**Hand-over after the visit: folding crop-spraying drone**

The customer runs spraying crews who drive from field to field in pick-ups. They need the airframe of a four-rotor, 30 L spraying drone that folds for transport. They fit their own rotor drives, nozzles and battery. Volume is 3,000 a year.

**Transport and handling**
- Folded: within 1,000 mm long, 650 mm wide and 800 mm high.
- One person folds it, locks it open and swaps the battery, by hand and without tools.
- The tank lifts out for cleaning, also without tools.

**Flight**
- Payload 30 kg; take-off mass at most 70 kg, including 10 kg of drives and nozzles and an 8 kg battery.
- Rotor axes on a 2,000 mm diagonal. Drives clamp on a 45 mm round tube.
- In gusts a single drive briefly peaks at 360 N thrust and 17 N m torque, taking about 130 A. All four together take 200 A in loaded hover and 380 A for seconds at full throttle.

**Spraying**
- Two nozzles, under the rear rotors, 5 L/min each, on 8 mm hose. Each needs power and data.
- Filled from buckets: strained opening of at least 75 mm.
- The pilot must know how much liquid is left, even on the ground.
- At least 100 mm between the ground and tank or spray gear.

**Sensing**
- Detect obstacles ahead and behind, hold height over the crop, and show the pilot the view ahead.

**Battery (fixed)**
- 14 cells, 58.8 V full, 104 × 226 mm in plan.
- A rib 29.5 mm wide and 8.5 mm high runs down each 104 mm side, with a hole for a 5 mm pin 59 mm above its foot.
- A 140 × 28 mm channel in the back has a twelve-blade socket at its top.

**Environment**
- Pesticide, liquid fertiliser, dust, sun and hosing down. Electrics to IP65.

**Design reasoning**

**What the arms must carry**

At 70 kg each rotor holds 172 N in hover, but the 360 N peak sizes the structure. About 15 % of it lifts the drive and the arm, which leaves 306 N on the fold. With 710 mm from pivot to tube end, that is 306 × 0.71 = 217 N m.

The arm is a carbon tube, 45 mm outside for the drive clamp and 39 mm inside. At the socket's mouth, 634 mm from its end, the full 360 N gives 228 N m on a section modulus of 3.9 cm³, or 59 MPa.

**Getting four long arms into 1,000 mm**

The pivots stand 490 mm apart along the machine, so arms folded level along its sides would run into each other. Setting one pair 50 mm further out, to leave a gap between the tubes, would take the width past 650 mm. Mounting one pair higher would need two kinds of corner and set front and rear rotors at least 45 mm apart in height.

Instead, each pivot leans 20° about the open arm. The arms lie level when open. Folded through 123°, the front pair slopes down toward the tail and the rear pair up toward the nose, both at about 16.5°. The tubes then pass with 108 mm between them, and one geometry, turned over, serves front and rear; it sets the rear rotors only 14 mm higher.

The lean has a price: lift now tries to turn the fold. 306 × 0.71 × sin 20° is 74 N m, and rotor torque adds 17 × cos 20° = 16 N m, so the latch must hold 90 N m.

**A lock that is plainly open or shut**

A threaded collar over the joint is simple, but a tired operator can leave it loose. I choose a lever and a strut that go 8° past dead centre. Arm, strut and lever stay connected, so there is nothing to lose.

The strut acts 45 mm from the pivot, so 90 N m is worth 2.0 kN. It is 0.35 mm longer than its room and presses the arm onto two hard elastomer pads. I estimate 1.6 kN when shut, rising to 3.5 kN in a rear arm at peak and falling to 0.8 kN in a front one, so neither rattles. M6 threads of 1 and 0.75 mm pitch give 0.25 mm of adjustment a turn.

The rest of the lift's moment, 217 × cos 20° = 204 N m, goes through two bushes 43.5 mm apart: 4.7 kN each. The fork's cheeks react at 28.8 mm from the middle, with 3.5 kN each, and half of a rear strut's 3.5 kN adds to one of them. That bends the 8 mm pivot bolt with 5.3 kN × 7 mm = 37 N m, or about 740 MPa. Hence a hardened class 10.9 bolt, with its plain shank through the bearings; it yields at 940 MPa, a margin of only 1.27.

Fork, arm root and lever are die cast in A380, with bores and bearing faces machined. Their ribs, pockets and cable ways would mean milling most of a billet away. Folded, each tube snaps into a glass-filled nylon clip with a sprung catch.

**A frame that bolts together square**

Two aluminium box beams, 30 × 50 mm with 6 mm walls, stand at 310 mm centres. Two 40 × 50 mm cross members close the frame. Welding would pull the corners out of line and soften the 6063-T6. So each fork sits between two die-cast brackets, whose 12 mm spigots enter fork, beam and cross member.

The 217 N m over 55.5 mm between the brackets' middles is 3.9 kN. If one cored spigot took it all, it would see 44 MPa in shear. Screws only hold the brackets down.

**Weighing the liquid**

A float misreads on a slope, and a flow meter cannot know what was poured in. The tank therefore stands on four 50 kg load cells on the beams. A turn button on each side stands 1.5 mm above a lug on the tank: it keeps the tank in without touching the reading.

The tank is HDPE with a 5 mm wall, rotationally moulded, since its column must pass between the beams while its shoulders spread over them. Blow moulding would suit larger numbers. Neck, outlet, seats and lugs are moulded or turned separately and welded on, because rotational moulding does not hold threads, sealing faces and small seats to size.

Two bought 6 L/min pumps hang on a manifold behind the tank's lowest point, one for each nozzle, with a twin flow meter. The manifold's fourth port is the drain.

**Battery, current and water**

The pack slides down between two nylon guides behind the tank, lands on their ledges and is held by two sprung pins. The connector carries no weight. It is rated at 300 A, and 400 A for a minute.

With a single board at the rear, the front arms, the controller and the front radars would each need leads of their own through the beams. I use two boards: the rear one takes the battery and feeds the rear arms, and two extensions run through the beams to the front one. Each arm sees about 50 A in hover.

Sealing large covers round so many leads is unreliable. The 2.5 mm PC-ABS covers only shed spray and drain; the boards are potted, and each unit and plug is sealed by itself. Leads and nozzle hoses pass through the forks into the tubes, where 50 mm of slack waits for the drives.

**Standing in a crop**

Two bent aluminium skids, 22 mm with 3.5 mm walls, stand on four rubber feet. A front and a rear crossbar tie the legs and carry an obstacle radar each; the front one also carries a height radar. A camera looks out of the nose, 20° down.

**Building and servicing it**

Frame and forks come first, then clips, load cells and keepers, trays with potted boards, landing gear, arms, tank with pumps, battery guides, controller and covers. To remove the tank, open the keepers, pull the pump and meter plugs and the two riser hoses at the meter, and lift.

**Check against the brief**

The changes called for here are not yet in the model below, and all of them hold up its release.

- **Folded size:** met by the bare airframe, about 885 × 565 × 720 mm of the 1,000 × 650 × 800 mm allowed, over the stowed tubes and open levers; to be checked with the drives on. The customer must give their sizes, as only about 80 mm is left above the stowed tubes, 90 mm outboard of them and 55 mm past their ends.
- **Rotor diagonal and clamp:** met. The tube ends lie on 2,051 mm, so the axes sit about 25 mm inside them.
- **Ground clearance:** met, 125 mm under the pump plate.
- **Mass:** airframe estimated at 20 kg before the changes below, so 68 kg at take-off, with 2 kg left for them; to be weighed.
- **30 L and 30 kg:** the volume is estimated at just over 30 L; to be confirmed by filling. Liquid fertiliser of 1.3 kg/L reaches 30 kg at 23 L, so a filling limit by weight, read from the load cells, must be agreed with the customer.
- **Filler opening:** met, about 83 mm at the strainer's mouth.
- **5 L/min a nozzle:** the pumps are rated at 6; flow through the full hose run is to be tested. Hose, power and data at the rear arms' ends: met.
- **Liquid left:** read from the load cells, on the ground too; accuracy to be tested.
- **360 N and 17 N m:** not met with a safe margin in the fork and the pivot bolt, and to be tested. I estimate about 145 MPa in the fork against a proof stress of 160 MPa. That is little margin, so the first castings need proof loading. A broken fork drops the machine: it must be thickened until the peak gives at most 160 / 1.5 = 107 MPa, at some cost in mass; thicker cheeks bend the pivot bolt more, and its 740 MPa already exceeds 940 / 1.5 = 627 MPa. It must be made thicker, with bushes and bores to suit, and worked out again.
- **130 A a drive:** missed. The plugs of arms and extensions take 110 A peaks, which limits each drive to about 320 N. Plugs for peaks of 150 A, as the 130 A is approximate, must replace them all, on boards and trays laid out for their size; the AWG8 leads of arms and extensions need checking for the same peak.
- **200 A and 380 A in total:** within the ratings of connector (300 and 400 A) and plugs (a quarter each, so 50 A of 70 A and 95 A of 110 A); the boards' heating is to be tested.
- **Folding by hand:** no tools needed; the estimated 100 N at the lever is to be tested. Only its spring and the 8° past dead centre keep the lever shut; it has no second catch. An arm that folds in flight brings the machine down, so locking open is not met safely until each lever has one that engages by itself and opens by hand. Its form, and its room beside the fork and the stowed arm, have to be worked out.
- **Battery:** fits, with 0.5 mm play at the ribs, only if their edges are broken by 0.75 mm. The pack is fixed, so the fit is not met for sharp edges: the guides' inside corners must be relieved, and the shape of the reliefs along the rails and at the ledge has to be worked out. Swapped without tools.
- **Tank removal:** met, without tools.
- **Sensing:** units fitted; range and view to be tested.
- **IP65 and chemicals:** to be tested. A potted board is replaced, not repaired. Sun is still open: covers and tank need UV-stabilised grades, which the model doesn't name yet.
- **3,000 a year:** the processes suit it; tooling and piece prices are not costed.

design.py (build123d, millimetres) builds the pieces and their assembly, and ends with product, the parts list, where each made piece names the folder of its shop programs. Its other words: bodies: what moves as one, the first standing still; joins: how the copies of a body hold; joints: a tree, each at 0 in the pose drawn; after: joints that move first; holds_by: the pair that keeps a setting, or hand, or load; stops: copies that meet at the end of a range; loops: pins that close a linkage; springs: their two ends; order: each copy with the way it comes from, and how far; show: about six seconds of the product at work; comes_out: pulls right out; carries: the load of its use; yearly: how many are made in a year; spec: the ratings, loads, sizes and flows of such a product; drives: what moves each axis; tools: tool points with their payload; harnesses: wires and cables with their ends, holds and runs, cut to length. Part 1 of 4:

FILE: design.py
"""Airframe of a folding 30 L crop-spraying quadcopter, arms stowed. X points to the nose.

The buyer's rotor drives and nozzles, whose anti-drip valves shut the lines, clamp on the tube ends, where their leads and hoses end.
The plug-in battery (PACK) slides into the bay behind the tank. Its side ribs run in the guides, land on their ledges and are pinned by the two
plungers; the socket at the top of the channel in its back then grips the connector's blades, and carries no weight.
"""
from collections import namedtuple
from functools import cache
from math import acos, atan2, cos, degrees, pi, radians, sin, tan

from build123d import *


def cosd(angle):
    return cos(radians(angle))


def sind(angle):
    return sin(radians(angle))


def tand(angle):
    return tan(radians(angle))


def polar(r, angle):
    return Vector(r * cosd(angle), r * sind(angle))


def heading(v):
    return degrees(atan2(v.Y, v.X))


X, Y, Z = Vector(1, 0, 0), Vector(0, 1, 0), Vector(0, 0, 1)
SIDES = (-1, 1)  # right, left
Bore = namedtuple("Bore", "at along d depth kind lead", defaults=["", 0])  # kind: "tap" or "ream"; lead: the chamfer at its mouth
DRAFT = 1
SHUT_OFF = 3  # lean of a notch or window at which the halves of a mould shut on each other
COVE, RIB_COVE = 1.5, 0.75  # inside corners of mouldings: between walls, and at the root of a rib
M3_CLEAR, M4_CLEAR, PILOT = 3.4, 4.5, 2.3  # PILOT: for 2.9 mm thread-forming screws

# Centre frame
BEAM_W, BEAM_H, BOX_WALL = 30, 50, 6
BEAM_Y, BEAM_Z = 155, 489
CROSS_W, CROSS_X = 40, 254
BEAM_END, CROSS_END = CROSS_X - CROSS_W / 2, BEAM_Y - BEAM_W / 2
FRAME_TOP, FRAME_UNDER = BEAM_Z + BEAM_H / 2, BEAM_Z - BEAM_H / 2
NOTCH_L, NOTCH_H, NOTCH_R = 52, 36, 8  # cable ways in the cross members
SIGHT_HOLE, JIG_HOLE = (-184, -12), (-20, 0)
BRACKET_T, BRACKET_FLOOR, BRACKET_AFT, BRACKET_IN, BRACKET_LIP = 5.5, 3, 60, 75, 3
BOSS_SCREWS = [(-12, -8), (12, -8), (-12, 57), (12, 57)]  # from the corner
LEG_SCREWS = BOSS_SCREWS[:1] + BOSS_SCREWS[2:]  # these also hold a leg socket; the fourth, which the leg hides from a driver, goes in before it
SUNK_SCREWS = [(0, 7), (-12, 27), (12, 27), (-33, 7), (-53, -7)]
SPIGOTS, SPIGOT_D, SPIGOT_H, SPIGOT_PLAY = [(0, -5), (0, 42), (-46, 3.5)], 12, 5, 0.03  # cast on the brackets, into fork, cross member and beam

# Battery bay, for a 14-cell 30 Ah plug-in pack. Heights on a guide count from the beam's middle
PACK, PACK_RIB, PACK_GAP, RIB_PLAY = (104, 226), (29.5, 8.5), 3.5, 0.5  # thickness and width; a rib's width and height. The channel in its back is 140 x 28
GUIDE_X, GUIDE_D = PACK_GAP + PACK[0] / 2 - BEAM_END, CROSS_END - PACK[1] / 2 - PACK_RIB[1] - RIB_PLAY
GUIDE_W, GUIDE_TOP, GUIDE_PITCH, RAIL_H, RAIL_TOP, GUIDE_LEDGE, PLUNGER_UP = 44, 50, 20, 8, 32, -19, 40
PLUNGER_D, PLUNGER_PITCH, PLUNGER_THREAD, PLUNGER_HEX, PLUNGER_PIN, PLUNGER_TRAVEL = 10, 1, 17, 6, 5, 5

# Tank keepers. In their frame x points outboard and y to the nose
KEEPER_X, KEEPER_Y, KEEPER_T, KEEPER_NOSE, KEEPER_HANDLE, KEEPER_TRAVEL, KEEPER_GAP = 32, 150, 3, 17, 34, 75, 1.5
KEEPER_STOP, KEEPER_STOP_R, SHOULDER_SCREW = 50, 13.5, (5, 6, 3.6)  # the stop's heading and radius; the pivot's thread, shoulder and shoulder length

# Folding joint. In its frame x runs along the open arm, y toward the stowed side and z along the pivot
ARM_HEADING, HINGE_ROLL = 55, 20
PIVOT_X, PIVOT_Y, PIVOT_DROP = 245, 210, 7
TUBE_D, TUBE_BORE, TUBE_FROM, ARM_L = 45, 39, 22, 710  # takes a 45 mm motor clamp
FORK_H, FORK_L, FORK_BACK, FORK_R, FORK_AFT, FORK_FORE, FORK_WEB = 32, 44, 31.5, 18, 14, 37, 30
SLOT_H, SLOT_R, SLOT_BACK, SLOT_FROM, HEEL_WALL, CAST_STOCK = 26.1, 8.5, 21.3, -20, 6, 0.5
CRADLE_BACK, CRADLE_R = 26, 12.5  # left as cast, clear of the root
DOOR_R = 5  # corners of the cable door in the heel, round which the lift passes to the beam
BOLT_SEAT, BOLT_SEAT_D, POCKET_FLOOR, PAD_OUT, PAD_X = 31.5, 20, 30, -30, 26.5
GATE_ARCH = [(-47, 17.4, 21, 6.5), (-20, 18.3, 14, 15)]  # the gate's end, outside and inside: y, half height, x and corner radius
GATE_RIB, GATE_COVE = 45, 2.5  # a rib behind the arch holds the cheeks together against the stop pads
GATE_CORES = [(13, -35, 6.5, 0), (21, -28, 5, 24.5)]  # in that rib: x, y, diameter and floor
EAR_FROM, EAR_IN, EAR_OUT, EAR_R, EAR_HALF = 23, 4.3, 11.4, 6.5, 7
ROOT_H, ROOT_RELIEF, ROOT_CORNER, ROOT_FROM, ROOT_L, COLLAR_D = 25.7, 0.5, 16.5, 13, 76, 50
STOP_AT, STOP_L, STOP_W, STOP_T, STOP_PROUD, STOP_ANGLE = Vector(38.5, -20.9, 21.4), 12, 7, 3.5, 1, 10  # two hard pads on the root
LAND_FROM, LAND_R, LAND_RAMP = 30, 3, 30  # their lands in the cradle's corners, nearly square to the swing, so that they do not wedge the cheeks apart
ROOT_FLANGE, ROOT_FLANGE_D, SOCKET_D, SOCKET_FROM, THROAT_D = 46, 60, 45.2, 20, 38
HUB_R, HUB_IN, HUB_OUT, BUSH_D, TUBE_PIN_AT = 11, 17.5, 25, 10, 66
TUBE_PIN = (4, COLLAR_D, 0.8)  # ISO 8752
LUG, LUG_R, LUG_IN, LUG_OUT = Vector(47, -40), 8.5, 4.6, 10
LEVER_PIVOT, LEVER_ARM, LEVER_L, LEVER_H, LEVER_NECK, LEVER_EYE, LEVER_WALL, LEVER_SHUT = Vector(31, -39), 62, 86, 17, 9.5, 9.5, 5, 3
PIN_D, PIN_PLAY, SET_SCREW = 10, 0.05, (4, 6)
STUD_D, STUD_AF, STUD_THREAD, STUD_PAST, STUD_PITCHES, STUD_RUN_OUT = 6, 7, 14, 5, (1, 0.75), 2
Bolt = namedtuple("Bolt", "d pitch shank length flats head")  # heads as ISO 4014; plain through every bearing
PIVOT_BOLT, LEVER_BOLT, BOLT_PLAY, RUN_OUT = Bolt(8, 1.25, 61.5, 76, 13, 5.3), Bolt(6, 1, 33, 44.5, 10, 4), 0.05, 1.8
LOCK_STRAIN = 0.45  # degrees by which the shut latch presses the arm into its stop: the stud is 0.35 longer than its room
LUG_SHUT, PIN_SHUT = LUG.rotate(Axis.Z, -LOCK_STRAIN), LEVER_PIVOT + polar(LEVER_ARM, LEVER_SHUT)
STUD_L = (PIN_SHUT - LUG_SHUT).length

# Arm clips. In their frame x points away from the beam, y toward the tube and z along the beam
CLIP_X, CLIP_W, CLIP_BASE, CLIP_SCREWS, CLIP_RING = 120, 18, (38, 48, 4), [(y, z) for y in (-17, 17) for z in (-13.5, 13.5)], -2
CLIP_PANEL = 50  # where the sunk panel in its back begins
CATCH_PIVOT, CATCH_W, CATCH_HUB, CATCH_FLOOR = Vector(72, 12), 12, 6.6, 6
CLIP_REACH, CATCH_R, CATCH_CROWN, CATCH_NOSE, CATCH_TAIL, CATCH_TRAVEL = 81, 21.8, 1.6, (124, 149), 16, 46
Coil = namedtuple("Coil", "wire r sweep pitch legs preload")
CATCH_SPRING, CATCH_SPRING_SET = Coil(1, 4.2, 1594, 1.1, (12, 13), 37), 276
LEVER_SPRING, LEVER_SPRING_SET = Coil(0.8, 4.2, 2630, 0.9, (11, 9), 40), 39.5

# Landing gear
SKID_D, SKID_WALL, SKID_BEND, LEG_RAKE, LEG_SPLAY = 22, 3.5, 48, 10, 14
LEG_TOP = Vector(250, -130, FRAME_UNDER - BRACKET_T)
KNEE_Z, SOLE_Z, HEEL_X, TOE_X, ARCH_X, ARCH_Z, LEG_GAP = 131, 24, 276, 184, 103, 92, 4
FOOT_X, FOOT_L, FOOT_PITCH = 230, 33, 11.5
SOCKET_L, SOCKET_TIP_D, SOCKET_CONE, SOCKET_FLANGE, SOCKET_PAD, SOCKET_HALF, SOCKET_BOLT, SOCKET_PINCH = 50, 29, 9, 4.5, 7.5, 40, 30, (-19.5, 41)
LIMITER_D, LIMITER_BORE, LIMITER_FLANGE = 6, 4.3, (9, 1)  # sleeves that take the socket screws' clamp off the nylon
BAR_D, BAR_WALL, BAR_Z, BAR_GAP = 20, 3.5, 200, 16
TEE_D, TEE_UP, TEE_DOWN, TEE_BRANCH, TEE_SEAM, TEE_SCREWS, BAR_SCREW = 29, 31, 17, 50, 0.15, (24, -10), 36
RADAR_SIZE, RADAR_BACK, RADAR_UP, CLAMP_Y, CLAMP_W, CLAMP_SCREW = (15, 96, 56), 25, 5, 30, 24, -17
RADAR_SCREWS = [(-7, 32), (7, 32)]
ALTIMETER_X, ALTIMETER_W, ALTIMETER_Z = (-39, 23), 76, (-30, -16)

# Tank. A facet is a point on its left side, and the heading and rise of its outward normal
TANK_WALL, TANK_R, TANK_BLEND, SHOULDER_Z = 5, 10, 3, 538
T_FRONT, T_BACK, T_TOP = ((229, 0, 0), 0, 0), ((-123, 0, 0), 180, 0), ((0, 0, 657), 0, 90)
T_SHOULDER = ((0, 0, SHOULDER_Z), 0, -90)
TANK_REAR, TANK_FLANK = -56, 131
TANK_LUMPS = [
    (TANK_R, [T_FRONT, ((167, 131, 0), 55, 0), ((167, 131, 247), 78, -44), ((229, 0, 372), 0, -18.5), ((31, 0, 178), 0, -77.5), ((TANK_REAR, 0, 258), 180, -22), ((TANK_REAR, 0, 0), 180, 0),
              ((0, 127, 0), 90, 0), ((-44, 127, 0), 135, 0), ((-42, 127, 262), 133, -15), ((0, 0, 580), 0, 90)]),  # column
    (TANK_R, [T_FRONT, T_TOP, T_SHOULDER, ((92, 0, 657), 0, 69.5), ((217, 0, 610), 0, 45), ((0, 172, 0), 90, 0), ((128, 172, 0), 55, 0), ((200, 121, 0), 48, 0),
              ((0, 172, 630), 90, 48), ((88, 172, 630), 69, 44), ((200, 121, 600), 42, 38), ((-84, 0, 0), 180, 0), ((-74, 172, 0), 135, 0)]),  # head
    (TANK_R, [((0, 172, 0), 90, 0), ((0, 0, 522), 0, -90), ((0, 0, 570), 0, 90), ((93, 0, 522), 0, -20), ((-19, 0, 522), 180, -25)]),  # skirt between the load cells
    (TANK_R, [T_BACK, T_TOP, T_SHOULDER, ((-123, 0, 621), 180, 44), ((0, 152, 0), 90, 0), ((-84, 152, 0), 135, 0), ((0, 152, 638), 90, 48), ((-40, 0, 0), 0, 0)]),  # back of the head
    (TANK_R, [T_BACK, ((TANK_REAR, 0, 413), 180, -57.5), ((0, 120, 0), 90, 0), ((-103, 120, 0), 135, 0), ((-74, 120, 448), 118, -37), ((0, 0, 580), 0, 90), ((-20, 0, 0), 0, 0)]),  # overhang
    (TANK_R, [((157, 131, 0), 55, 0), ((167, 131, 259), 78, -44), ((0, TANK_FLANK, 0), 90, 0), ((-41, 0, 0), 180, 0), ((-41, 0, 325), 180, -21), ((0, 0, 225), 0, -90), ((0, 0, 560), 0, 90), ((190, 0, 0), 0, 0), ((173, 0, 235), 0, -18.5)]),  # flank
    (14, [((0, 135, 0), 90, 0), ((-22, 0, 0), 180, 0), ((-22, 0, 338), 180, -21), ((0, 0, 252), 0, -90), ((0, 0, 436), 0, 90), ((107, 0, 0), 0, 0)]),  # stiffening panel
]
NECK_AT, NECK_LEAN, STUB_D, STUB_H, STUB_HOLE = (30, 60, 657), 7, 98, 22.5, 90  # offset to the left
NECK_D, NECK_CREST, NECK_BORE, NECK_H, NECK_SHOULDER, COLLAR_SLOT = 97, 103, 92, 38, 25.5, (25, 4)
NECK_STARTS, NECK_LEAD, FLANK_Z, NECK_LUG, CAP_LUG = 4, 24, 30.8, (-22, 20), (-18, 6)  # interrupted buttress thread; each start's ends, along its tangent
CAP_FROM, CAP_D, CAP_BORE, CAP_ROOF, CAP_WALL, CAP_LOBES, COLLAR_FROM, VENT_D, VENT_TOP = 24, 109, 104, 40, 3, 12, 14, 5, 55
LEDGE_D, LEDGE_Z, VENT_HOLES = 86, 33, [(x, y) for x in (-4.5, 4.5) for y in (-4.5, 4.5)]
PUMP_AT, OUTLET_RISE, SUMP_D, SUMP_END = Vector(-62, 0, 162), 22, 41, 41
UNION_D, UNION_PITCH, UNION_FROM, UNION_TO, UNION_FACE, NUT_D = 36, 2, 23, 39, 32, 41  # M36 x 2 unions, cut after moulding
SPIGOT_PILOT = (28, 4.5)  # of the outlet
PIPE_D, PIPE_BORE, PIPE_END, RING_AT, DRAIN_END, SPRUE_D = 28, 22, 30, 27, 35, 4
PUMP_END, PUMP_FEET, PUMP_FOOT_Z, PUMP_PLATE = 130, [(x, y) for x in (-15, 15) for y in (-55, 55)], -26.5, (59, 126, 1.5)
PUMP_WINDOW = (39, 84)
HOSE_X, HOSE_D, HOSE_BORE, HOSE_BEND, PUMP_OUT_Z, PUMP_PORT = -74, 10, 7, 19, 188, (70, 82)
METER_Z, METER_Y, METER_HALF, PUSH_IN, METER_SCREWS = 305, 14, 35, 12, [(y, z) for y in (-32, 32) for z in (-25, 25)]
BLEED_AT, BLEED_RISE = (-84, -60), -57.5
ELBOW_Y, ELBOW_Z, LEAD_Z, GROMMET_D = 131, 500, 478, 14  # ways of hose and pump lead along the beam
CELL_X, CELL_SIZE, CELL_BUTTON, SEAT_FLOOR, CELL_SCREWS = (122, -57), (52, 28, 16), 14, 1.5, [(-21, -6.5), (21, 6.5)]

# Covers
COVER_WALL, COVER_R, NOSE_SPLIT, TAIL_SPLIT, COVER_INNER = 2.5, 4, 508, 478, 279
N_REAR, N_FRONT, N_CORNER = ((231, 0, NOSE_SPLIT), 180, 1), ((398, 0, NOSE_SPLIT), 0, 1), ((365, 104, NOSE_SPLIT), 49, 3)
N_END, N_INNER, N_OPEN = ((190, 0, NOSE_SPLIT), 180, 1.5), ((190, 135, NOSE_SPLIT), 229, 1.5), ((0, 0, NOSE_SPLIT - 15), 0, -90)
NOSE_CROWN, TAIL_CROWN = (256, 574, 290), (-235, 560, 390)  # x and z of the summit, radius
NOSE_DOME = [N_REAR, N_FRONT, N_CORNER, N_OPEN, ((0, 108, NOSE_SPLIT), 90, 3), ((300, 108, NOSE_SPLIT), 72, 3), ((240, 105, 549), 90, 42), ((300, 102, 549), 60, 42)]
NOSE_POD = [N_REAR, N_CORNER, N_OPEN, ((390, 0, NOSE_SPLIT), 0, 3), ((0, 124, NOSE_SPLIT), 90, 3), ((315, 124, NOSE_SPLIT), 68, 3), ((315, 123, 528), 61, 45), ((300, 0, 545), 0, 81)]
NOSE_WING = [N_END, N_INNER, N_OPEN, ((0, 177, NOSE_SPLIT), 90, 2), ((292, 177, NOSE_SPLIT), 23, 3), ((0, 176, 526), 90, 60), ((0, 0, 535), 0, 90), ((292, 176, 523), 15, 68), ((0, 100, NOSE_SPLIT), 270, 2)]
NOSE_SHOULDER = [N_END, N_INNER, N_OPEN, ((0, 158, NOSE_SPLIT), 90, 3), ((0, 156, 542), 90, 76), ((272, 0, NOSE_SPLIT), 0, 3), ((0, 92, NOSE_SPLIT), 270, 2), ((226, 100, NOSE_SPLIT), 200, 1.5)]
TURRET_AT, TURRET_D, TURRET_TOP = (282, 142), 36, 571
N_SHUT, N_AFT = ((0, 0, NOSE_SPLIT + 15), 0, 90), ((COVER_INNER, 0, NOSE_SPLIT), 180, -1)
CHIN_POD = [N_SHUT, N_AFT, ((398, 0, NOSE_SPLIT), 0, -5), ((396, 0, 487), 0, -26), ((0, 124, NOSE_SPLIT), 90, -12), ((315, 124, NOSE_SPLIT), 68, -12), ((365, 104, NOSE_SPLIT), 49, -8), ((0, 0, 449), 0, -90)]
CHIN_WING = [N_SHUT, N_AFT, ((292, 177, NOSE_SPLIT), 23, -2), ((0, 168, NOSE_SPLIT), 90, -2), ((0, 0, 454), 0, -90), ((325, 0, NOSE_SPLIT), 0, -2)]
A_REAR, A_FRONT, A_CORNER, A_OPEN = ((-375, 0, TAIL_SPLIT), 180, 3), ((-241.5, 0, TAIL_SPLIT), 0, 1), ((-349, 98, TAIL_SPLIT), 128, 2), ((0, 0, TAIL_SPLIT - 15), 0, -90)
A_SIDE, A_DECK = ((0, 169, TAIL_SPLIT), 90, 1.5), ((-288, 168, 527), 115, 82)
TAIL_DOME = [A_REAR, A_FRONT, A_CORNER, A_OPEN, ((-243, 98, TAIL_SPLIT), 97, 3), ((-243, 90, 541), 101, 40)]
TAIL_POD = [A_REAR, A_CORNER, A_OPEN, ((0, 98, TAIL_SPLIT), 90, 2), ((-349, 96, 521), 95, 55), ((0, 0, 531), 0, 90), ((-300, 0, TAIL_SPLIT), 0, 2)]
TAIL_WING = [A_FRONT, A_OPEN, A_SIDE, A_DECK, ((-295, 169, TAIL_SPLIT), 143.5, 2), ((-346, 97, 521), 146, 55), ((-360, 0, TAIL_SPLIT), 180, 2)]
TAIL_SHOULDER = [A_OPEN, A_SIDE, A_DECK, ((-205, 0, TAIL_SPLIT), 0, 2), ((-275, 0, TAIL_SPLIT), 180, 2), ((-205, 138, TAIL_SPLIT), -50, 2), ((0, 105, TAIL_SPLIT), 270, 2)]
A_SHUT, A_FORE = ((0, 0, TAIL_SPLIT + 15), 0, 90), ((-COVER_INNER + 1, 0, TAIL_SPLIT), 0, -1)
BELLY_POD = [A_SHUT, A_FORE, ((-375, 0, TAIL_SPLIT), 180, -35), ((0, 98, TAIL_SPLIT), 90, -3), ((-349, 98, TAIL_SPLIT), 128, -6), ((-284, 98, TAIL_SPLIT), 45, -5), ((0, 0, 439), 0, -90)]
BELLY_WING = [A_SHUT, A_FORE, ((0, 169, TAIL_SPLIT), 90, -3), ((-295, 169, TAIL_SPLIT), 143.5, -28), ((0, 0, 460), 0, -90), ((-355, 0, TAIL_SPLIT), 180, -28)]
COVER_GATE, GATE_RELIEF = (11, 2), 0.7  # width and depth of a gate, and room for its vestige
WELL_D, WELL_BORE, PILLAR_H = 13, 8.6, 15
TAIL_PAD = (60, 512)  # width and top of the raised pad on the tail
BRIDGE_AT, BRIDGE_WAY, WEEP_X, WEEP_D = (297, 120, 477.5), (-5, 2, 0), 60, 4  # tie bridges of the arm leads and weep holes

# Under the covers, from the middle of a cross member's underside
TRAY_T, TRAY_L, TRAY_SCREWS = 3, 100, [(0, -60), (0, -20), (0, 20), (0, 60)]
PAN_SCREWS = [(x, s * y) for x, y in ((45, 68), (78, 62)) for s in SIDES]
POSTS, POST_H = [(x, s * y) for x, y in ((34, 76), (94, 65)) for s in SIDES], 40
BOARD_X, BOARD_UP, BOARD_SIZE, BOARD_HOLES = 63, 7, (68, 108, 2), [(x, y) for x in (-29, 29) for y in (-49, 49)]
TRAY_WELL, TROUGH_GAP, TROUGH_WALL, POTTING_TOP = (32, 88, 46, 6), 0.5, 2, 15
PLATE_T, PLATE_END = 2, 126
CAMERA_AT, CAMERA_TILT, CAMERA_W, CAMERA_LUG = Vector(369, 0, 473), 20, 22, (-3, 16)
MOUNT_SCREWS = [(112, -5), (121, 5)]
SCALE_BOX_X, SCALE_BOX, SCALE_BOX_EARS = 82, (44, 52, 16), [(0, -31), (0, 31)]
CONTROLLER_X, CONTROLLER, CONTROLLER_SCREWS = 263, (50, 120, 26), [(x, y) for x in (-10, 10) for y in (-66, 66)]
GNSS_D, GNSS_H, GNSS_SEAT, GNSS_SCREWS = 50, 14, 5, (-38, 38)
HOLDER_SIZE, HOLDER_SCREWS = (30, 104, 46), [(y, z) for y in (-60, 60) for z in (-12, 12)]
CONNECTOR_SCREWS, BLADES, BLADE_PITCH, LEAD_Y, LEAD_UP = (-44, 44), 12, 5.5, 14, 11

# Parts on the two boards: their bodies, and each one's kind, middle and turn
BODIES = {"lead": (12.4, 12.4, 12), "power": (21, 24, 10), "2-way": (8.5, 7, 15), "4-way": (8.5, 11, 15), "6-way": (13, 10, 15), "8-way": (13, 12, 15),
          "converter": (22, 9.2, 11.2), "fuse": (16.2, 7.3, 4.6), "diode": (6.8, 4, 2.6), "chip": (4.2, 2.7, 2.6)}
LEAD_X, LEAD_HOLE, POWER_AT, POWER_PINS, POWER_HOLE, SOCKET_ROWS, SOCKET_Y = 14, 10.5, (11.5, 45.5), (5.5, 38), 4.2, (-28, -13, 28), 27


def pair(letter, first, kind, x, y, turn=0):
    return {f"{letter}{first + k}": (kind, x, side * y, turn) for k, side in enumerate(SIDES)}


# A plug fits only sockets of its own supply: 6-way ones give pack voltage and 4-way ones 12 V, each kind with one pin-out; 2-way and 8-way ones carry signals alone
SHARED_PARTS = {**pair("J", 3, "power", *POWER_AT), **pair("J", 5, "power", -POWER_AT[0], POWER_AT[1]), **pair("J", 9, "4-way", SOCKET_ROWS[1], SOCKET_Y), "J11": ("8-way", SOCKET_ROWS[0] + 1, 0, 90),
                "R1": ("chip", -28, 13, 0), "F1": ("fuse", -1, 0, -90), "D1": ("diode", -1, -14, -90), "U1": ("converter", 28, 0, 90), **pair("C", 1, "chip", 28, 15.5)}
REAR_PARTS = {**SHARED_PARTS, **pair("J", 1, "lead", LEAD_X, LEAD_Y), **pair("J", 7, "6-way", SOCKET_ROWS[2], SOCKET_Y, 90), **pair("J", 12, "6-way", SOCKET_ROWS[0], SOCKET_Y, 90),
              **pair("F", 2, "fuse", 12, 28, 180), **pair("D", 2, "diode", -2, 28, 180)}
FRONT_PARTS = {**SHARED_PARTS, **pair("J", 7, "2-way", SOCKET_ROWS[0], SOCKET_Y), "J12": ("6-way", SOCKET_ROWS[1], -10, 0), "J13": ("8-way", SOCKET_ROWS[1], 9, 0), "F2": REAR_PARTS["F2"], "D2": REAR_PARTS["D2"]}

# Places. The front right corner is drawn; the others are half turns and mirror images of it
FLIP = Pos(0, 0, BEAM_Z) * Rot(0, 180, 0) * Pos(0, 0, -BEAM_Z)
ROLL = Pos(0, 0, BEAM_Z) * Rot(180, 0, 0) * Pos(0, 0, -BEAM_Z)
TURN, STAY = Rot(0, 0, 180), Location()
CORNER, LEFT_CORNER = Pos(CROSS_X, -BEAM_Y, BEAM_Z), Pos(CROSS_X, BEAM_Y, BEAM_Z)
ARM_OPEN = polar(1, -ARM_HEADING)
ARM_ACROSS = polar(cosd(HINGE_ROLL), -ARM_HEADING - 90) - Z * sind(HINGE_ROLL)
HINGE = Plane((PIVOT_X - CROSS_X, BEAM_Y - PIVOT_Y, -PIVOT_DROP), ARM_OPEN, ARM_OPEN.cross(ARM_ACROSS))
FOLD = degrees(atan2(sind(ARM_HEADING), -cosd(ARM_HEADING) * cosd(HINGE_ROLL)))  # stowed, the arm lies parallel to the beam as seen from above
STOWED = ARM_OPEN * cosd(FOLD) + ARM_ACROSS * sind(FOLD)
OUTBOARD = STOWED.cross(HINGE.z_dir)
SLOPE = degrees(atan2(-STOWED.Z, -STOWED.X))
SEAT = Vector(PIVOT_Y - BEAM_Y - BEAM_W / 2, PIVOT_DROP + (PIVOT_X - CLIP_X) * tand(SLOPE))
LEG = Vector(tand(LEG_RAKE), -tand(LEG_SPLAY), -1)
SKID_PLANE = Plane((0, LEG_TOP.Y, LEG_TOP.Z), X, (0, -cosd(LEG_SPLAY), sind(LEG_SPLAY)))
SOCKET_PLANE = Plane((0, 0, 0), SKID_PLANE.z_dir.cross(LEG), -LEG)
BAR_AT = LEG_TOP + LEG * (LEG_TOP.Z - BAR_Z)
RAKED = Plane((0, 0, 0), (cosd(LEG_RAKE), 0, sind(LEG_RAKE)), (-sind(LEG_RAKE), 0, cosd(LEG_RAKE)))
TEE_PLANE = Plane(BAR_AT, Y, RAKED.x_dir)
TEE_ANGLE = (-LEG).get_angle(Y)
NECK = Plane(NECK_AT, X, (0, sind(NECK_LEAN), cosd(NECK_LEAN)))
OUTLET = Plane(PUMP_AT, (cosd(OUTLET_RISE), 0, sind(OUTLET_RISE)), (-sind(OUTLET_RISE), 0, cosd(OUTLET_RISE)))
SPOUT = Plane(PUMP_AT, Y, OUTLET.x_dir)
BLEED = Plane((*BLEED_AT, 413 + (BLEED_AT[0] - TANK_REAR) / tand(BLEED_RISE)), Y, (-cosd(BLEED_RISE), 0, sind(BLEED_RISE)))
ALONG_X, ALONG_Y = Plane.YZ, Plane.ZX


# ---------------------------------------------------------------- Features


def anticlockwise(points):
    rows = [(*tuple(p), 0)[:3] for p in points]
    return rows if sum(a[0] * b[1] - a[1] * b[0] for a, b in zip(rows, rows[1:] + rows[:1])) > 0 else rows[::-1]


def outline(points, inset=0):
    """The sketch of a polygon, set in all round by inset; a third number rounds that corner."""
    rows, corners, edges = anticlockwise(points), [], []
    for before, (x, y, r), after in zip(rows[-1:] + rows, rows, rows[1:] + rows[:1]):
        a, b = (Vector(x, y) - Vector(before[:2])).normalized(), (Vector(after[:2]) - Vector(x, y)).normalized()
        at, bend = Vector(x, y) + Z.cross(a + b) * (inset / (1 + a.dot(b))), 1 if a.cross(b).Z > 0 else -1
        reach = r and max(r - bend * inset, 0.2) * tand(a.get_angle(b) / 2)
        corners.append((at - a * reach, a, at + b * reach))
    for (start, tangent, end), (following, _, _) in zip(corners, corners[1:] + corners[:1]):
        if start != end:
            edges.append(Edge.make_tangent_arc(start, tangent, end))
        edges.append(Edge.make_line(end, following))
    return Face(Wire(edges))


def rect(x0, x1, y0, y1, r=0):
    return [(x0, y0, r), (x1, y0, r), (x1, y1, r), (x0, y1, r)]


def symmetric(half):
    """An outline from its half above the x axis."""
    return [*half, *((x, -y, *r) for x, y, *r in half[::-1] if y)]


def prism(points, z0, z1, draft=0, at=Plane.XY):
    """An outline extruded from z0 to z1, narrowing by the draft."""
    base = Pos(0, 0, z0) * outline(points)
    with BuildPart() as part:
        if draft:
            loft([base, Pos(0, 0, z1) * outline(points, abs(z1 - z0) * tand(draft))], ruled=True)
        else:
            extrude(base, z1 - z0, dir=Z)
    return at.location * part.part


def parted(points, half, draft=DRAFT, at=Plane.XY):
    """An outline extruded to both sides of a parting plane, with draft."""
    with BuildPart() as part:
        add([prism(points, 0, side * half, draft, at) for side in SIDES])
    return part.part


def turned(profile, at=Plane.XY):
    """A profile of (radius, height) revolved about the plane's normal."""
    with BuildPart() as part:
        revolve(Plane.XZ * outline(profile), Axis.Z)
    return at.location * part.part


def boss(x, y, d, z0, z1, draft=0, at=Plane.XY):
    """A round boss or pin, d across at z0, narrowing by the draft toward z1."""
    return at.location * Pos(x, y) * turned([(0, z0), (d / 2, z0), (d / 2 - abs(z1 - z0) * tand(draft), z1), (0, z1)])


def bores(holes):
    mouth = lambda h: [(h.d / 2 + h.lead + 0.5, -0.5), (h.d / 2, h.lead)] if h.lead else [(h.d / 2, -0.5)]
    return [turned([(0, -0.5), *mouth(h), (h.d / 2, h.depth), (0, h.depth)], Plane(Vector(h.at), z_dir=Vector(h.along))) for h in holes]


def faceted(facets, r, inset=0, both=True, crown=None):
    """A convex body cut by facets, its edges rounded to r. With inset: the room inside a wall of that thickness."""
    with BuildPart() as part:
        if crown:
            with Locations((crown[0], 0, crown[1] - crown[2])):
                Cylinder(crown[2] - r, 600, rotation=(90, 0, -90))
        else:
            Box(1600, 1600, 1600)
        for (x, y, z), heading, rise in facets:
            for side in SIDES if both and heading % 180 else (1,):
                normal = polar(cosd(rise), side * heading) + Z * sind(rise)
                split(bisect_by=Plane(Vector(x, side * y, z) - normal * r, z_dir=normal), keep=Keep.BOTTOM)
        offset(amount=r - inset, kind=Kind.ARC)
    return part.part


def creases(body):
    """The edges at which two faces meet at an angle."""
    normals = {}
    for face in body.faces():
        for edge in face.edges():
            normals.setdefault(edge, []).append(face.normal_at(edge @ 0.5))
    return ShapeList(edge for edge, pair in normals.items() if pair[0].get_angle(pair[-1]) > 3)


def inside_corners(body):
    """The edges at which two faces meet in a notch."""
    sides = {}
    for face in body.faces():
        for edge in face.edges():
            sides.setdefault(edge, []).append((face.normal_at(edge @ 0.5), edge % 0.5))
    return ShapeList(edge for edge, pair in sides.items() if pair[0][0].cross(pair[-1][0]).dot(pair[0][1]) < -sind(3))


def rounded(room, r=COVE):
    """A pocket's room, with all of its edges rounded."""
    with BuildPart() as part:
        add(room)
        fillet(part.edges(), r)
    return part.part


def mirrored(piece, about=Plane.XZ):
    with BuildPart() as part:
        mirror(piece, about)
    return part.part


def other_side(plane):
    """The right-handed plane that has this one's x and y axes, mirrored to the other side of the airframe."""
    origin, x, y = (Vector(v.X, -v.Y, v.Z) for v in (plane.origin, plane.x_dir, plane.y_dir))
    return Plane(origin, x, x.cross(y))


def torsion_spring(coil):
    """The first leg arrives along +y at x = r."""
    top = coil.sweep / 360 * coil.pitch
    with BuildPart() as part:
        add(turned(rect(coil.r - coil.wire * 0.52, coil.r + coil.wire * 0.52, -coil.wire * 0.52, top + coil.wire * 0.52)))
        add(boss(0, 0, coil.wire, 0, coil.legs[0], at=Plane((coil.r, 0, 0), z_dir=-Y)))
        add(boss(0, 0, coil.wire, 0, coil.legs[1], at=Plane(polar(coil.r, coil.sweep) + Z * top, z_dir=polar(1, coil.sweep + 90))))
    return part.part


def spring_tips(coil):
    return Vector(coil.r, -coil.legs[0]), polar(coil.r, coil.sweep) + polar(coil.legs[1], coil.sweep + 90) + Z * (coil.sweep / 360 * coil.pitch)


# ---------------------------------------------------------------- Centre frame


def beam_holes(side):
    out, screws = Y * side, BOSS_SCREWS + SUNK_SCREWS
    return [*(Bore((end * (CROSS_X + x), -side * y, up * BEAM_H / 2), Z * -up, 4, 8, "tap") for x, y in screws if x < -CROSS_W / 2 for end in SIDES for up in SIDES),
            *(Bore((end * (CROSS_X + x), -side * y, up * BEAM_H / 2), Z * -up, SPIGOT_D, 11, "ream", 0.4) for x, y in SPIGOTS[2:] for end in SIDES for up in SIDES),
            *(Bore((end * CLIP_X + x, side * BEAM_W / 2, z), -out, 4, 8, "tap") for end in SIDES for z, x in CLIP_SCREWS),
            *(Bore((cell + x, y, BEAM_H / 2), -Z, 4, 8, "tap") for cell in CELL_X for x, y in CELL_SCREWS),
            *(Bore((KEEPER_X + at.Y, side * (KEEPER_Y + at.X - BEAM_Y), BEAM_H / 2), -Z, d, 8.5, "tap") for at, d in ((Vector(), SHOULDER_SCREW[0]), (polar(KEEPER_STOP_R, KEEPER_STOP), 4))),
            *(Bore((GUIDE_X + s * GUIDE_PITCH / 2, -side * BEAM_W / 2, 0), out, 4, 8, "tap") for s in SIDES),
            Bore((SIGHT_HOLE[0], side * BEAM_W / 2, SIGHT_HOLE[1]), -out, M4_CLEAR, BEAM_W + 3),
            Bore((JIG_HOLE[0], side * BEAM_W / 2, JIG_HOLE[1]), -out, M4_CLEAR, 7)]


def cross_holes(rear):
    """+x points away from the tank."""
    holes = [*(Bore((x, end * (BEAM_Y - y), up * BEAM_H / 2), Z * -up, 4, 8, "tap") for x, y in BOSS_SCREWS + SUNK_SCREWS if y > BEAM_W / 2 for end in SIDES for up in SIDES),
             *(Bore((x, end * (BEAM_Y - y), up * BEAM_H / 2), Z * -up, SPIGOT_D, 11, "ream", 0.4) for x, y in SPIGOTS[1:2] for end in SIDES for up in SIDES),
             *(Bore((x, y, -BEAM_H / 2), Z, 4, 8, "tap") for x, y in TRAY_SCREWS)]
    if not rear:
        return holes + [Bore((x, y, BEAM_H / 2), -Z, 4, 8, "tap") for x, y in CONTROLLER_SCREWS]
    return holes + [*(Bore((-CROSS_W / 2, y, z), X, 4, 8, "tap") for y, z in HOLDER_SCREWS),
                    *(Bore((-CROSS_W / 2, s * ELBOW_Y, z - BEAM_Z), X, d, 12) for s in SIDES for z, d in ((ELBOW_Z, 12), (LEAD_Z, GROMMET_D)))]


def side_beam(side):
    with BuildPart() as part:
        with BuildSketch(Plane.YZ):
            Rectangle(BEAM_W, BEAM_H)
            Rectangle(BEAM_W - 2 * BOX_WALL, BEAM_H - 2 * BOX_WALL, mode=Mode.SUBTRACT)
        extrude(amount=BEAM_END, both=True)
        add(bores(beam_holes(side)), mode=Mode.SUBTRACT)
    return part.part


def make_right_beam():
    return side_beam(-1)


def make_left_beam():
    return side_beam(1)


def cross_member(rear):
    with BuildPart() as part:
        with BuildSketch(Plane.XZ):
            Rectangle(CROSS_W, BEAM_H)
            Rectangle(CROSS_W - 2 * BOX_WALL, BEAM_H - 2 * BOX_WALL, mode=Mode.SUBTRACT)
        extrude(amount=CROSS_END, both=True)
        with BuildSketch(Plane.YZ):
            with Locations((-CROSS_END, 0), (CROSS_END, 0)):
                RectangleRounded(2 * NOTCH_L, NOTCH_H, NOTCH_R)
        extrude(amount=CROSS_W, mode=Mode.SUBTRACT)
        add(bores(cross_holes(rear)), mode=Mode.SUBTRACT)
    return part.part


def make_front_cross_member():
    return cross_member(False)


def make_rear_cross_member():
    return cross_member(True)


@cache
def bracket_casting():
    """It lies on beam, fork and cross member: a spigot in each takes the shear, 3.9 kN at full thrust, and screws hold it down."""
    x, y, z, lip = CROSS_W / 2, BEAM_W / 2, BEAM_H / 2, BRACKET_LIP
    with BuildPart() as part:
        add(prism([(-BRACKET_AFT, -y - lip), (-44, -y - lip), (-41, -y + 0.2), (x + lip, -y + 0.2), (x + lip, BRACKET_IN), (-x, BRACKET_IN, 4), (-x, y, 22), (-BRACKET_AFT, y, 3)], z, z + BRACKET_T, 2))
        add(prism([(2.5 - BRACKET_AFT, 2.5 - y, 2), (x, 2.5 - y, 2), (x, BRACKET_IN - 2.5, 2), (2.5 - x, BRACKET_IN - 2.5, 2), (2.5 - x, y - 2.5, 24.5), (2.5 - BRACKET_AFT, y - 2.5, 2)], z + BRACKET_T, z + BRACKET_FLOOR, 4), mode=Mode.SUBTRACT)
        add([boss(*at, 10.5, z + 1, z + BRACKET_T, 3) for at in BOSS_SCREWS])
        for at in SPIGOTS:
            add([boss(*at, SPIGOT_D + 4.5, z + 1, z + BRACKET_T, 3), boss(*at, SPIGOT_D + 2 * CAST_STOCK, z, z - SPIGOT_H, 2)])
            add(boss(*at, 5.5, z - SPIGOT_H, z + 2, 4), mode=Mode.SUBTRACT)
        add(prism(rect(1 - x, x + 1, 39, 42), z + 1, z + BRACKET_T, 3))  # ribs
        add(prism([(-32, -14), (-28.5, -14), (-19, 27), (-22, 25)], z + 1, z + BRACKET_T, 3))
        add([prism(rect(-BRACKET_AFT, -44, -y - lip, -y - 0.1), z, z - 5, 2), prism(rect(x + 0.1, x + lip, -y + 0.2, BRACKET_IN), z, z - 5, 2)])
        add([boss(*at, M4_CLEAR, z, z + BRACKET_T, -2) for at in BOSS_SCREWS + SUNK_SCREWS], mode=Mode.SUBTRACT)
    return part.part


@cache
def make_corner_bracket_a():
    r, root, tip = (SPIGOT_D - SPIGOT_PLAY) / 2, BEAM_H / 2, BEAM_H / 2 - SPIGOT_H
    with BuildPart() as part:
        add(bracket_casting())
        add([Pos(*at) * turned([(r - 0.5, tip), (r + 2, tip), (r + 2, root), (r, root), (r, tip + 0.5)]) for at in SPIGOTS], mode=Mode.SUBTRACT)
    return part.part


def make_corner_bracket_b():
    return mirrored(make_corner_bracket_a(), Plane.XY)


GUIDE_HOLES = [Bore((0, PLUNGER_UP, GUIDE_D - PLUNGER_THREAD), Z, PLUNGER_D, PLUNGER_THREAD + 3, "tap")]


def guide_notches():
    """For the hose and for the leads."""
    return [prism(rect(-GUIDE_W, GUIDE_W, z - BEAM_Z - d / 2 - 0.65, z - BEAM_Z + d / 2 + 0.65), 0, CROSS_END - ELBOW_Y + d / 2 + 0.2, SHUT_OFF) for z, d in ((ELBOW_Z, HOSE_D), (LEAD_Z, 8))]


@cache
def guide_moulding():
    """Its back lies on the beam at z = 0, over the hose and the leads, and its lip on the beam's top. The battery's rib runs down between the rails onto the ledge."""
    w, h, rail, inside = GUIDE_W / 2, BEAM_H / 2, (PACK_RIB[0] + RIB_PLAY) / 2, GUIDE_D - 2.5
    shell = lambda by, low=-h: [(by - w, low + by, 4.5 - by), (w - by, low + by, 4.5 - by), (w - by, GUIDE_TOP - by, 14 - by), (by - w, GUIDE_TOP - by, 14 - by)]
    track = [(rail + 3.5, GUIDE_LEDGE - 4, 2), (rail + 3.5, RAIL_TOP), (rail + 4.5, RAIL_TOP + 9), (rail + 2.5, RAIL_TOP + 9), (rail, RAIL_TOP), (rail, GUIDE_LEDGE, 1)]
    with BuildPart() as room:
        add(prism(shell(2.5), 0, inside, 1.5))
        add(prism(rect(-w, w, h - 0.3, h + 3.3), inside + 1, 0, DRAFT), mode=Mode.SUBTRACT)  # rib
        add([boss(0, PLUNGER_UP, 17, inside + 1, 0, 0.5), *(boss(s * GUIDE_PITCH / 2, 0, 11.5, 0, inside + 1, -DRAFT) for s in SIDES)], mode=Mode.SUBTRACT)
        fillet(creases(room.part).filter_by_position(Axis.Z, 1, GUIDE_D), RIB_COVE)
    with BuildPart() as part:
        add(prism(shell(0), 0, GUIDE_D, 1.5))
        add(prism([*track, *((-x, *rest) for x, *rest in track[::-1])], GUIDE_D, GUIDE_D + RAIL_H, DRAFT))
        fillet(inside_corners(part.part), RIB_COVE)
        add([room.part, prism(shell(2.5, h + 1), 0, GUIDE_D - PLUNGER_THREAD, 1.5)], mode=Mode.SUBTRACT)  # with the seat of the plunger's hexagon
        add(prism(rect(-14, 14, h, h + 3), 0, -3))  # lip
        add(boss(0, PLUNGER_UP, PLUNGER_D - 1.2, 0, GUIDE_D, 0.5), mode=Mode.SUBTRACT)
        for s in SIDES:
            add([boss(s * GUIDE_PITCH / 2, 0, 7.8, 4, GUIDE_D, -DRAFT), boss(s * GUIDE_PITCH / 2, 0, M4_CLEAR, 0, 5, -DRAFT)], mode=Mode.SUBTRACT)
        add(guide_notches(), mode=Mode.SUBTRACT)
    return part.part


def make_battery_guide():
    with BuildPart() as part:
        add(guide_moulding())
        add(bores(GUIDE_HOLES), mode=Mode.SUBTRACT)
    return part.part


def beside_stop(r, turn, by):
    """A point on a keeper, beside the line from its pivot through the stop screw."""
    return tuple(polar(r, KEEPER_STOP + turn) + polar(by, KEEPER_STOP + turn + 90))[:2]


KEEPER_OUTLINE = [(*beside_stop(9.6, 0, -3.5), 0.5), (*beside_stop(9.6 / cosd(KEEPER_TRAVEL / 2), KEEPER_TRAVEL / 2, 0), 9), (*beside_stop(9.6, KEEPER_TRAVEL, 3.5), 0.5), (*beside_stop(KEEPER_NOSE, KEEPER_TRAVEL, 3.5), 1),
                  (-KEEPER_NOSE, 8, 3), (-KEEPER_NOSE, -6, 3), (*beside_stop(-3, 0, -12), 8), (*beside_stop(KEEPER_HANDLE, 0, -12), 4), (*beside_stop(KEEPER_HANDLE, 0, -3.5), 4)]
KEEPER_HOLE = SHOULDER_SCREW[1] + 0.2


def make_tank_keeper():
    """A turn button on the beam. Its nose stands clear over the tank's lug, so the tank is still weighed, but cannot leave its seats."""
    with BuildPart() as part:
        with BuildSketch():
            add(outline(KEEPER_OUTLINE))
            Circle(KEEPER_HOLE / 2, mode=Mode.SUBTRACT)
        extrude(amount=KEEPER_T / 2, both=True)
    return part.part


# ---------------------------------------------------------------- Folding joint


def stowed(along, out):
    """A point of the joint's plane, measured along the stowed arm and outboard of it."""
    return tuple(polar(along, FOLD) + polar(out, FOLD - 90))[:2]


CRADLE = Plane(HINGE.location * ALONG_X.location)
LAND_APEX = STOP_AT.Y - STOP_AT.Z * tand(STOP_ANGLE)  # where the planes of the two lands meet
HEEL_CAST = BEAM_H / 2 + CAST_STOCK
HEEL_BEVEL = [(-HEEL_CAST, CROSS_W / 2 - 5.5), (2 - HEEL_CAST, CROSS_W / 2)]
FORK_HOLES = [Bore(HINGE.from_local_coords((0, 0, BOLT_SEAT)), -HINGE.z_dir, 8, 2 * BOLT_SEAT + 4, "ream"),
              Bore(HINGE.from_local_coords(LEVER_PIVOT + Z * EAR_OUT), -HINGE.z_dir, 6, 2 * EAR_OUT + 4, "ream")]
HEEL_HOLES = [Bore((x, y, up * BEAM_H / 2), Z * -up, 4, 13, "tap") for x, y in BOSS_SCREWS + SUNK_SCREWS if abs(x) < CROSS_W / 2 and y < BEAM_W / 2 for up in SIDES]
HEEL_HOLES += [Bore((*SPIGOTS[0], up * BEAM_H / 2), Z * -up, SPIGOT_D, 14, "ream", 0.4) for up in SIDES]


def duct(*sections):
    """A loft through windows (z0, z1, x0, x1), each at its y."""
    with BuildPart() as part:
        loft([ALONG_Y.offset(y) * outline(rect(*window)) for y, window in sections], ruled=True)
    return part.part


def land_room(stock=0, draft=0):
    """The cradle's mouth, between the cheeks and the lands of the stop pads."""
    apex, high = LAND_APEX + stock, SLOT_H - stock + STOP_AT.Y * tand(draft)
    return prism(symmetric([(apex, 0), (apex + high * tand(STOP_ANGLE), high, LAND_R), (0, SLOT_H - stock)]), LAND_FROM + stock, 150, at=CRADLE)


@cache
def fork_room():
    """As cast: the cradle's inside, the pocket toward the heel, the gate in its back through which lever and lug swing, and the gap between the ears."""
    back, high = -CRADLE_BACK, SLOT_H - CAST_STOCK
    ramp = [(STOP_AT.X - STOP_L / 2 + (y - STOP_AT.Y) / tand(LAND_RAMP), y) for y in (-FORK_BACK, 0)]
    with BuildPart() as pocket:
        add(prism(rect(7 - FORK_FORE, FORK_AFT - 1, 0.5 - high, high - 0.5, 3), -50, 60, DRAFT, Plane(HINGE.origin, STOWED, -OUTBOARD)))
        split(bisect_by=Plane((0, -BEAM_W / 2 - HEEL_WALL, 0), z_dir=-Y))
        split(bisect_by=Plane((0, 0, BEAM_H / 2 + 1), z_dir=-Z))
    with BuildPart() as gate:
        add(duct(*((y, (-h, h, x, 150, r)) for y, h, x, r in GATE_ARCH)))
        ears = [(EAR_FROM - 5, -FORK_BACK - 6, EAR_OUT), (EAR_FROM + 5, -FORK_BACK - 0.3, EAR_OUT - 0.2), (151, -FORK_BACK - 0.3, EAR_OUT - 2.5)]
        loft([ALONG_X.offset(x) * outline(rect(-55, y, -h, h, COVE)) for x, y, h in ears], ruled=True, mode=Mode.SUBTRACT)  # the ears stand on the outer half of the rib
        fillet(gate.edges(Select.NEW).filter_by_position(Axis.X, 0, EAR_FROM), GATE_COVE)
    gap = duct(*((y, (-h, h, EAR_FROM, 150, COVE)) for y, h in ((-55, EAR_IN - 0.5), (-FORK_BACK - 0.2, EAR_IN + 0.5))))
    with BuildPart() as part:
        add(prism(symmetric([(back, high + back * tand(2), CRADLE_R), (120, high + 120 * tand(2))]), -120, 150, at=CRADLE))
        add(prism([*ramp, (151, 0), (151, -FORK_BACK)], -FORK_H, FORK_H, at=HINGE), mode=Mode.SUBTRACT)  # the lands rise on a ramp, so that the slide leaves them
        add(land_room(CAST_STOCK, 2))
        split(bisect_by=Plane(HINGE.from_local_coords(stowed(0, -ROOT_H - 1.3)), z_dir=OUTBOARD))
        add(pocket.part)
        add([HINGE.location * gate.part, HINGE.location * gap])
    return part.part


@cache
def fork_passage():
    """The cable way into the heel, with its side door to the beam. Roof and floor are drafted for the tilt of the joint."""
    mouth, jamb = BEAM_W / 2 + 1, BOX_WALL + 3 - BEAM_W / 2
    with BuildPart() as part:
        add(duct((mouth, (-19.5, 22.5, -17, 16, 3)), (-BEAM_W / 2 - HEEL_WALL - 1.5, (-18.7, 14.6, -14, 15.5, 3))))
        add(prism([(mouth, -18.5), (mouth, 19), (jamb, 14.2, DOOR_R), (jamb, -18, DOOR_R)], -30, -10, at=ALONG_X))
    return part.part

@cache
def fork_casting():
    face = BEAM_W / 2
    with BuildPart() as stub:
        add(parted([stowed(FORK_AFT + 3, -70), (*stowed(FORK_AFT + 3, -13), 2.5), (*stowed(-FORK_FORE, -13), 5), stowed(-FORK_FORE, -70)], FORK_H, 1.5))
        chamfer([e for e in stub.edges() if abs(e.center().Z) > FORK_H - 0.1], 1.5)
    x, y = LEVER_PIVOT.X, LEVER_PIVOT.Y
    with BuildPart() as web:  # from the stub along the cradle's back; its rib leaves room for the lever's heel and for a socket on its bolt
        add(parted([stowed(-FORK_R, -24), (FORK_L - 2, -20), (FORK_L - 2, -23), (EAR_FROM + 3, -FORK_BACK - 0.5, 7), (EAR_FROM - 2, -GATE_RIB, 1.5),
                    stowed(0.5 - FORK_FORE, -19), stowed(0.5 - FORK_FORE, -24)], FORK_WEB, 1.5))
        add(prism(symmetric([(-GATE_RIB - 1, LEVER_H + 3), (-FORK_BACK, FORK_H), (0, FORK_H)]), -60, 60, at=ALONG_X), mode=Mode.INTERSECT)
    with BuildPart() as part:
        add(prism(symmetric([(-FORK_BACK, 0), (0.8 - FORK_BACK, FORK_H, FORK_R), (40, FORK_H)]), -60, 60, at=CRADLE))
        add(parted([(FORK_L, -50), (FORK_L, 6, 10), (*stowed(FORK_AFT, 14), 10), stowed(FORK_AFT, -30), (0, -50)], FORK_H, 1.5, HINGE), mode=Mode.INTERSECT)
        add(HINGE.location * stub.part)
        add(HINGE.location * web.part)
        add(parted([(x - 27.5, y + EAR_HALF), (x - 3.5, y - EAR_HALF, 6), (x + EAR_R, y - EAR_HALF, 7.2), (x + EAR_R, y + EAR_HALF, 5)], EAR_OUT, DRAFT, HINGE))  # ears
        split(bisect_by=Plane((0, -face, 0), z_dir=-Y))
        split(bisect_by=Plane((0, 0, BEAM_H / 2 + BRACKET_T), z_dir=-Z))
        add(prism([(HEEL_CAST, CROSS_W / 2), (HEEL_CAST, -CROSS_W / 2), (-HEEL_CAST, -CROSS_W / 2), *HEEL_BEVEL], -face, face, at=ALONG_Y))  # heel
        add(parted([stowed(a, o) for a, o, _ in rect(-FORK_FORE - 4, 1 - FORK_FORE, PAD_OUT - 5, PAD_OUT + 5)], 1.5, 3, HINGE))  # pad of the gate
        add(fork_room(), mode=Mode.SUBTRACT)
        add(fork_passage(), mode=Mode.SUBTRACT)
        pockets = [rect(14, 26, -11, -3, 1.5), rect(28.5, 40, -11, -3, 1.5), [(14, -0.5, 1.5), (38, -0.5, 1.5), (38, 3.5, 1.5), (14, 11.5, 1.5)],
                   *([(*stowed(a, o), 1.5) for a, o, _ in rect(s, s + 11, -30, -16)] for s in (-29, -15.5, -2))]
        for s in SIDES:
            add([prism(p, s * (FORK_H + 1), s * POCKET_FLOOR, 6, HINGE) for p in pockets], mode=Mode.SUBTRACT)
            add([boss(*core, s * FORK_H, s * floor, 1.5, HINGE) for *core, floor in GATE_CORES], mode=Mode.SUBTRACT)
            add(boss(0, 0, BOLT_SEAT_D, s * (FORK_H + 1), s * BOLT_SEAT, 6, HINGE), mode=Mode.SUBTRACT)
    return part.part


@cache
def make_right_fork():
    with BuildPart() as part:
        add(fork_casting())
        add(prism(symmetric([(-SLOT_BACK, SLOT_H, SLOT_R), (40, SLOT_H)]), SLOT_FROM, 60, at=CRADLE), mode=Mode.SUBTRACT)  # cheeks
        add(land_room(), mode=Mode.SUBTRACT)
        add([prism(rect(-CROSS_W, CROSS_W, -BEAM_W / 2, BEAM_W), s * BEAM_H / 2, s * BEAM_H) for s in SIDES], mode=Mode.SUBTRACT)  # faces for the brackets
        add(prism(rect(PAD_X, 40, -33, -19), 6.5, 20), mode=Mode.SUBTRACT)
        add(bores(FORK_HOLES + HEEL_HOLES), mode=Mode.SUBTRACT)
    return part.part


def make_left_fork():
    return mirrored(make_right_fork())


ROOT_HOLES = [Bore((0, 0, HUB_OUT), -Z, BUSH_D, 2 * HUB_OUT + 1, "ream"), Bore(LUG + Z * LUG_OUT, -Z, PIN_D, 2 * LUG_OUT + 1, "ream"),
              Bore((TUBE_PIN_AT, 0, COLLAR_D / 2), -Z, TUBE_PIN[0], COLLAR_D + 1)]


def root_core():
    r = SOCKET_D / 2 - 0.3
    return turned([(0, ROOT_FROM - 1), (THROAT_D / 2 - 0.2, ROOT_FROM - 1), (THROAT_D / 2, SOCKET_FROM + 0.4), (r - 0.8, SOCKET_FROM + 0.4), (r, ROOT_L), (0, ROOT_L)], ALONG_X)


STOPS = [Plane((STOP_AT.X, STOP_AT.Y, up * STOP_AT.Z), X, (0, -cosd(STOP_ANGLE), up * sind(STOP_ANGLE))).offset(-STOP_T) for up in SIDES]


def make_stop_pad():
    """Polyester elastomer of 72 Shore D, bonded into the root. It keeps the two castings from fretting; pads, castings and stud together give 0.22 mm a kN of latch force."""
    with BuildPart() as part:
        add(prism(rect(-STOP_L / 2, STOP_L / 2 - GATE_RELIEF, -STOP_W / 2, STOP_W / 2, 1), 0, STOP_T, 3))
        fillet(part.edges().group_by(Axis.Z)[-1], 0.5)
    return part.part


def stop_seat(plane, up):
    """Its inner wall leans back, so that it leaves the die. The rib toward the pivot is lowered to pass the land."""
    long, half, deep = STOP_L / 2 + 0.05, STOP_W / 2 + 0.05, 6
    window = lambda z, end: plane.offset(z) * outline(rect(-end - z * tand(2), long + z * tand(2), -up * (half + z * tand(STOP_ANGLE + 3)), up * half))
    with BuildPart() as part:
        for floor, end in ((0, long), (STOP_T - STOP_PROUD, long + 1.5)):
            loft([window(floor, end), window(deep, end)], ruled=True)
    return part.part


@cache
def root_casting():
    """The die parts on y = 0."""
    r, flange = COLLAR_D / 2, ROOT_FLANGE_D / 2
    with BuildPart() as hubs:
        add([parted(rect(-HUB_R - 2, 20, s * HUB_IN, s * ROOT_H), 18, DRAFT, Plane.XZ) for s in SIDES])
        add(prism(symmetric([(-HUB_R, 9, 8.9), (20, 15)]), -30, 30), mode=Mode.INTERSECT)
    with BuildPart() as lugs:
        add([prism(rect(30, ROOT_L, s * (LUG_IN - 0.2), s * (LUG_OUT + 0.2)), 20, 50, 0.6, Plane.XZ) for s in SIDES])
        with BuildSketch():
            with Locations(LUG):
                Circle(LUG_R)
            Polygon((LUG.X - 10, -20), LUG + polar(LUG_R, 188), LUG + polar(LUG_R, -42), (ROOT_L - 3, -20), align=None)
        extrude(amount=20, both=True, mode=Mode.INTERSECT)
    with BuildPart() as part:
        add(parted(rect(16, ROOT_FLANGE + 1, -ROOT_H - 0.2, ROOT_H + 0.2), ROOT_H - ROOT_RELIEF, DRAFT, Plane.XZ))  # ribbed block, just clear of the cradle
        add(prism(rect(-ROOT_H, ROOT_H, -SLOT_H, SLOT_H, ROOT_CORNER), 0, 60, at=ALONG_X), mode=Mode.INTERSECT)
        add([prism(rect(x, x + 5.5, up * z, up * (z + 5.5), 1), s * 26, s * 10, 2, Plane.XZ) for x in (18.5, 26, 33.5) for z in (8.5, 16) for up in SIDES for s in SIDES if (x, z, s) != (33.5, 16, 1)], mode=Mode.SUBTRACT)
        add([stop_seat(plane, up) for plane, up in zip(STOPS, SIDES)], mode=Mode.SUBTRACT)
        add(turned([(0, ROOT_FROM - 0.5), (r - 3, ROOT_FROM + 0.5), (r, ROOT_FROM + 4), (r, ROOT_FLANGE - 0.5), (flange, ROOT_FLANGE), (flange, ROOT_FLANGE + 2.5), (r, ROOT_FLANGE + 3), (r, ROOT_L - 1), (r - 0.8, ROOT_L), (0, ROOT_L)], ALONG_X))
        add([hubs.part, lugs.part])
        add(root_core(), mode=Mode.SUBTRACT)
    return part.part


def make_arm_root():
    r = SOCKET_D / 2
    with BuildPart() as part:
        add(root_casting())
        add(turned([(0, SOCKET_FROM), (r, SOCKET_FROM), (r, ROOT_L - 0.5), (r + 0.5, ROOT_L), (0, ROOT_L)], ALONG_X), mode=Mode.SUBTRACT)
        add([turned([(0, s * (HUB_OUT - 0.6)), (BUSH_D / 2, s * (HUB_OUT - 0.6)), (BUSH_D / 2 + 0.6, s * HUB_OUT), (8, s * HUB_OUT), (8, s * 30), (0, s * 30)]) for s in SIDES], mode=Mode.SUBTRACT)  # seats of the bush flanges
        add(bores(ROOT_HOLES), mode=Mode.SUBTRACT)
    return part.part


LEVER_HOLES = [Bore((0, 0, LEVER_H), -Z, 6, 2 * LEVER_H + 4, "ream"), Bore((LEVER_ARM, 0, LEVER_NECK), -Z, PIN_D, 2 * LEVER_NECK + 4, "ream")]
LEVER_TAB = [(LEVER_ARM + 10, 0), (LEVER_ARM + 11.5, -9, 4), (LEVER_L, -16)]
PAST_CENTRE = LEVER_SHUT - heading(LUG_SHUT - LEVER_PIVOT)
LEVER_WEB = -LUG_R - (LUG_SHUT - LEVER_PIVOT).length * sind(PAST_CENTRE)  # the web meets the lug past dead centre
LEVER_BACK = LEVER_WEB - 2.7
LEVER_HEEL = [(-6.2, LEVER_BACK, 1), (-7, 0)]  # it leans, as the dies shut on each other here


def lever_channel():
    wide, narrow = LEVER_H - LEVER_WALL, LUG_IN + 0.25
    return prism(symmetric([(-12, wide), (30.5, wide, 9), (47.5, narrow, 14), (LEVER_L, narrow)]), -LEVER_EYE - 0.5, -LEVER_WEB, DRAFT, Plane.XZ)


@cache
def lever_casting():
    """A channel, open toward +y, that shuts over lug and stud."""
    with BuildPart() as part:
        add(parted(symmetric([(-10, LEVER_H), (27, LEVER_H, 12), (48, LEVER_NECK, 12), (LEVER_L + 2, LEVER_NECK)]), 22, DRAFT, Plane.XZ))
        add(prism([*LEVER_HEEL, (-6.7, EAR_R, 5.5), (LEVER_ARM - 16, EAR_R, 10), (LEVER_ARM - 5, LEVER_EYE, 10), (LEVER_ARM + LEVER_EYE, LEVER_EYE, 9), *LEVER_TAB, (LEVER_L - 1, -20, 1), (LEVER_ARM + 7, LEVER_BACK, 10)], -20, 20), mode=Mode.INTERSECT)
        add(lever_channel(), mode=Mode.SUBTRACT)
    return part.part


def make_latch_lever():
    with BuildPart() as part:
        add(lever_casting())
        add(bores(LEVER_HOLES), mode=Mode.SUBTRACT)
    return part.part


def hinge_bolt(bolt):
    r, shank, blank = bolt.d / 2, (bolt.d - BOLT_PLAY) / 2, (bolt.d - 0.65 * bolt.pitch) / 2
    with BuildPart() as part:
        with BuildSketch():
            RegularPolygon(bolt.flats / 2, 6, major_radius=False)
        extrude(amount=bolt.head)
        add(turned([(0, -bolt.length), (r - 0.6 * bolt.pitch, -bolt.length), (r, 0.6 * bolt.pitch - bolt.length), (r, -bolt.shank - RUN_OUT),
                    (blank, -bolt.shank - RUN_OUT), (blank, -bolt.shank - 1), (shank, -bolt.shank - 0.2), (shank, 0), (0, 0)]))
    return part.part


def make_pivot_bolt():
    return hinge_bolt(PIVOT_BOLT)
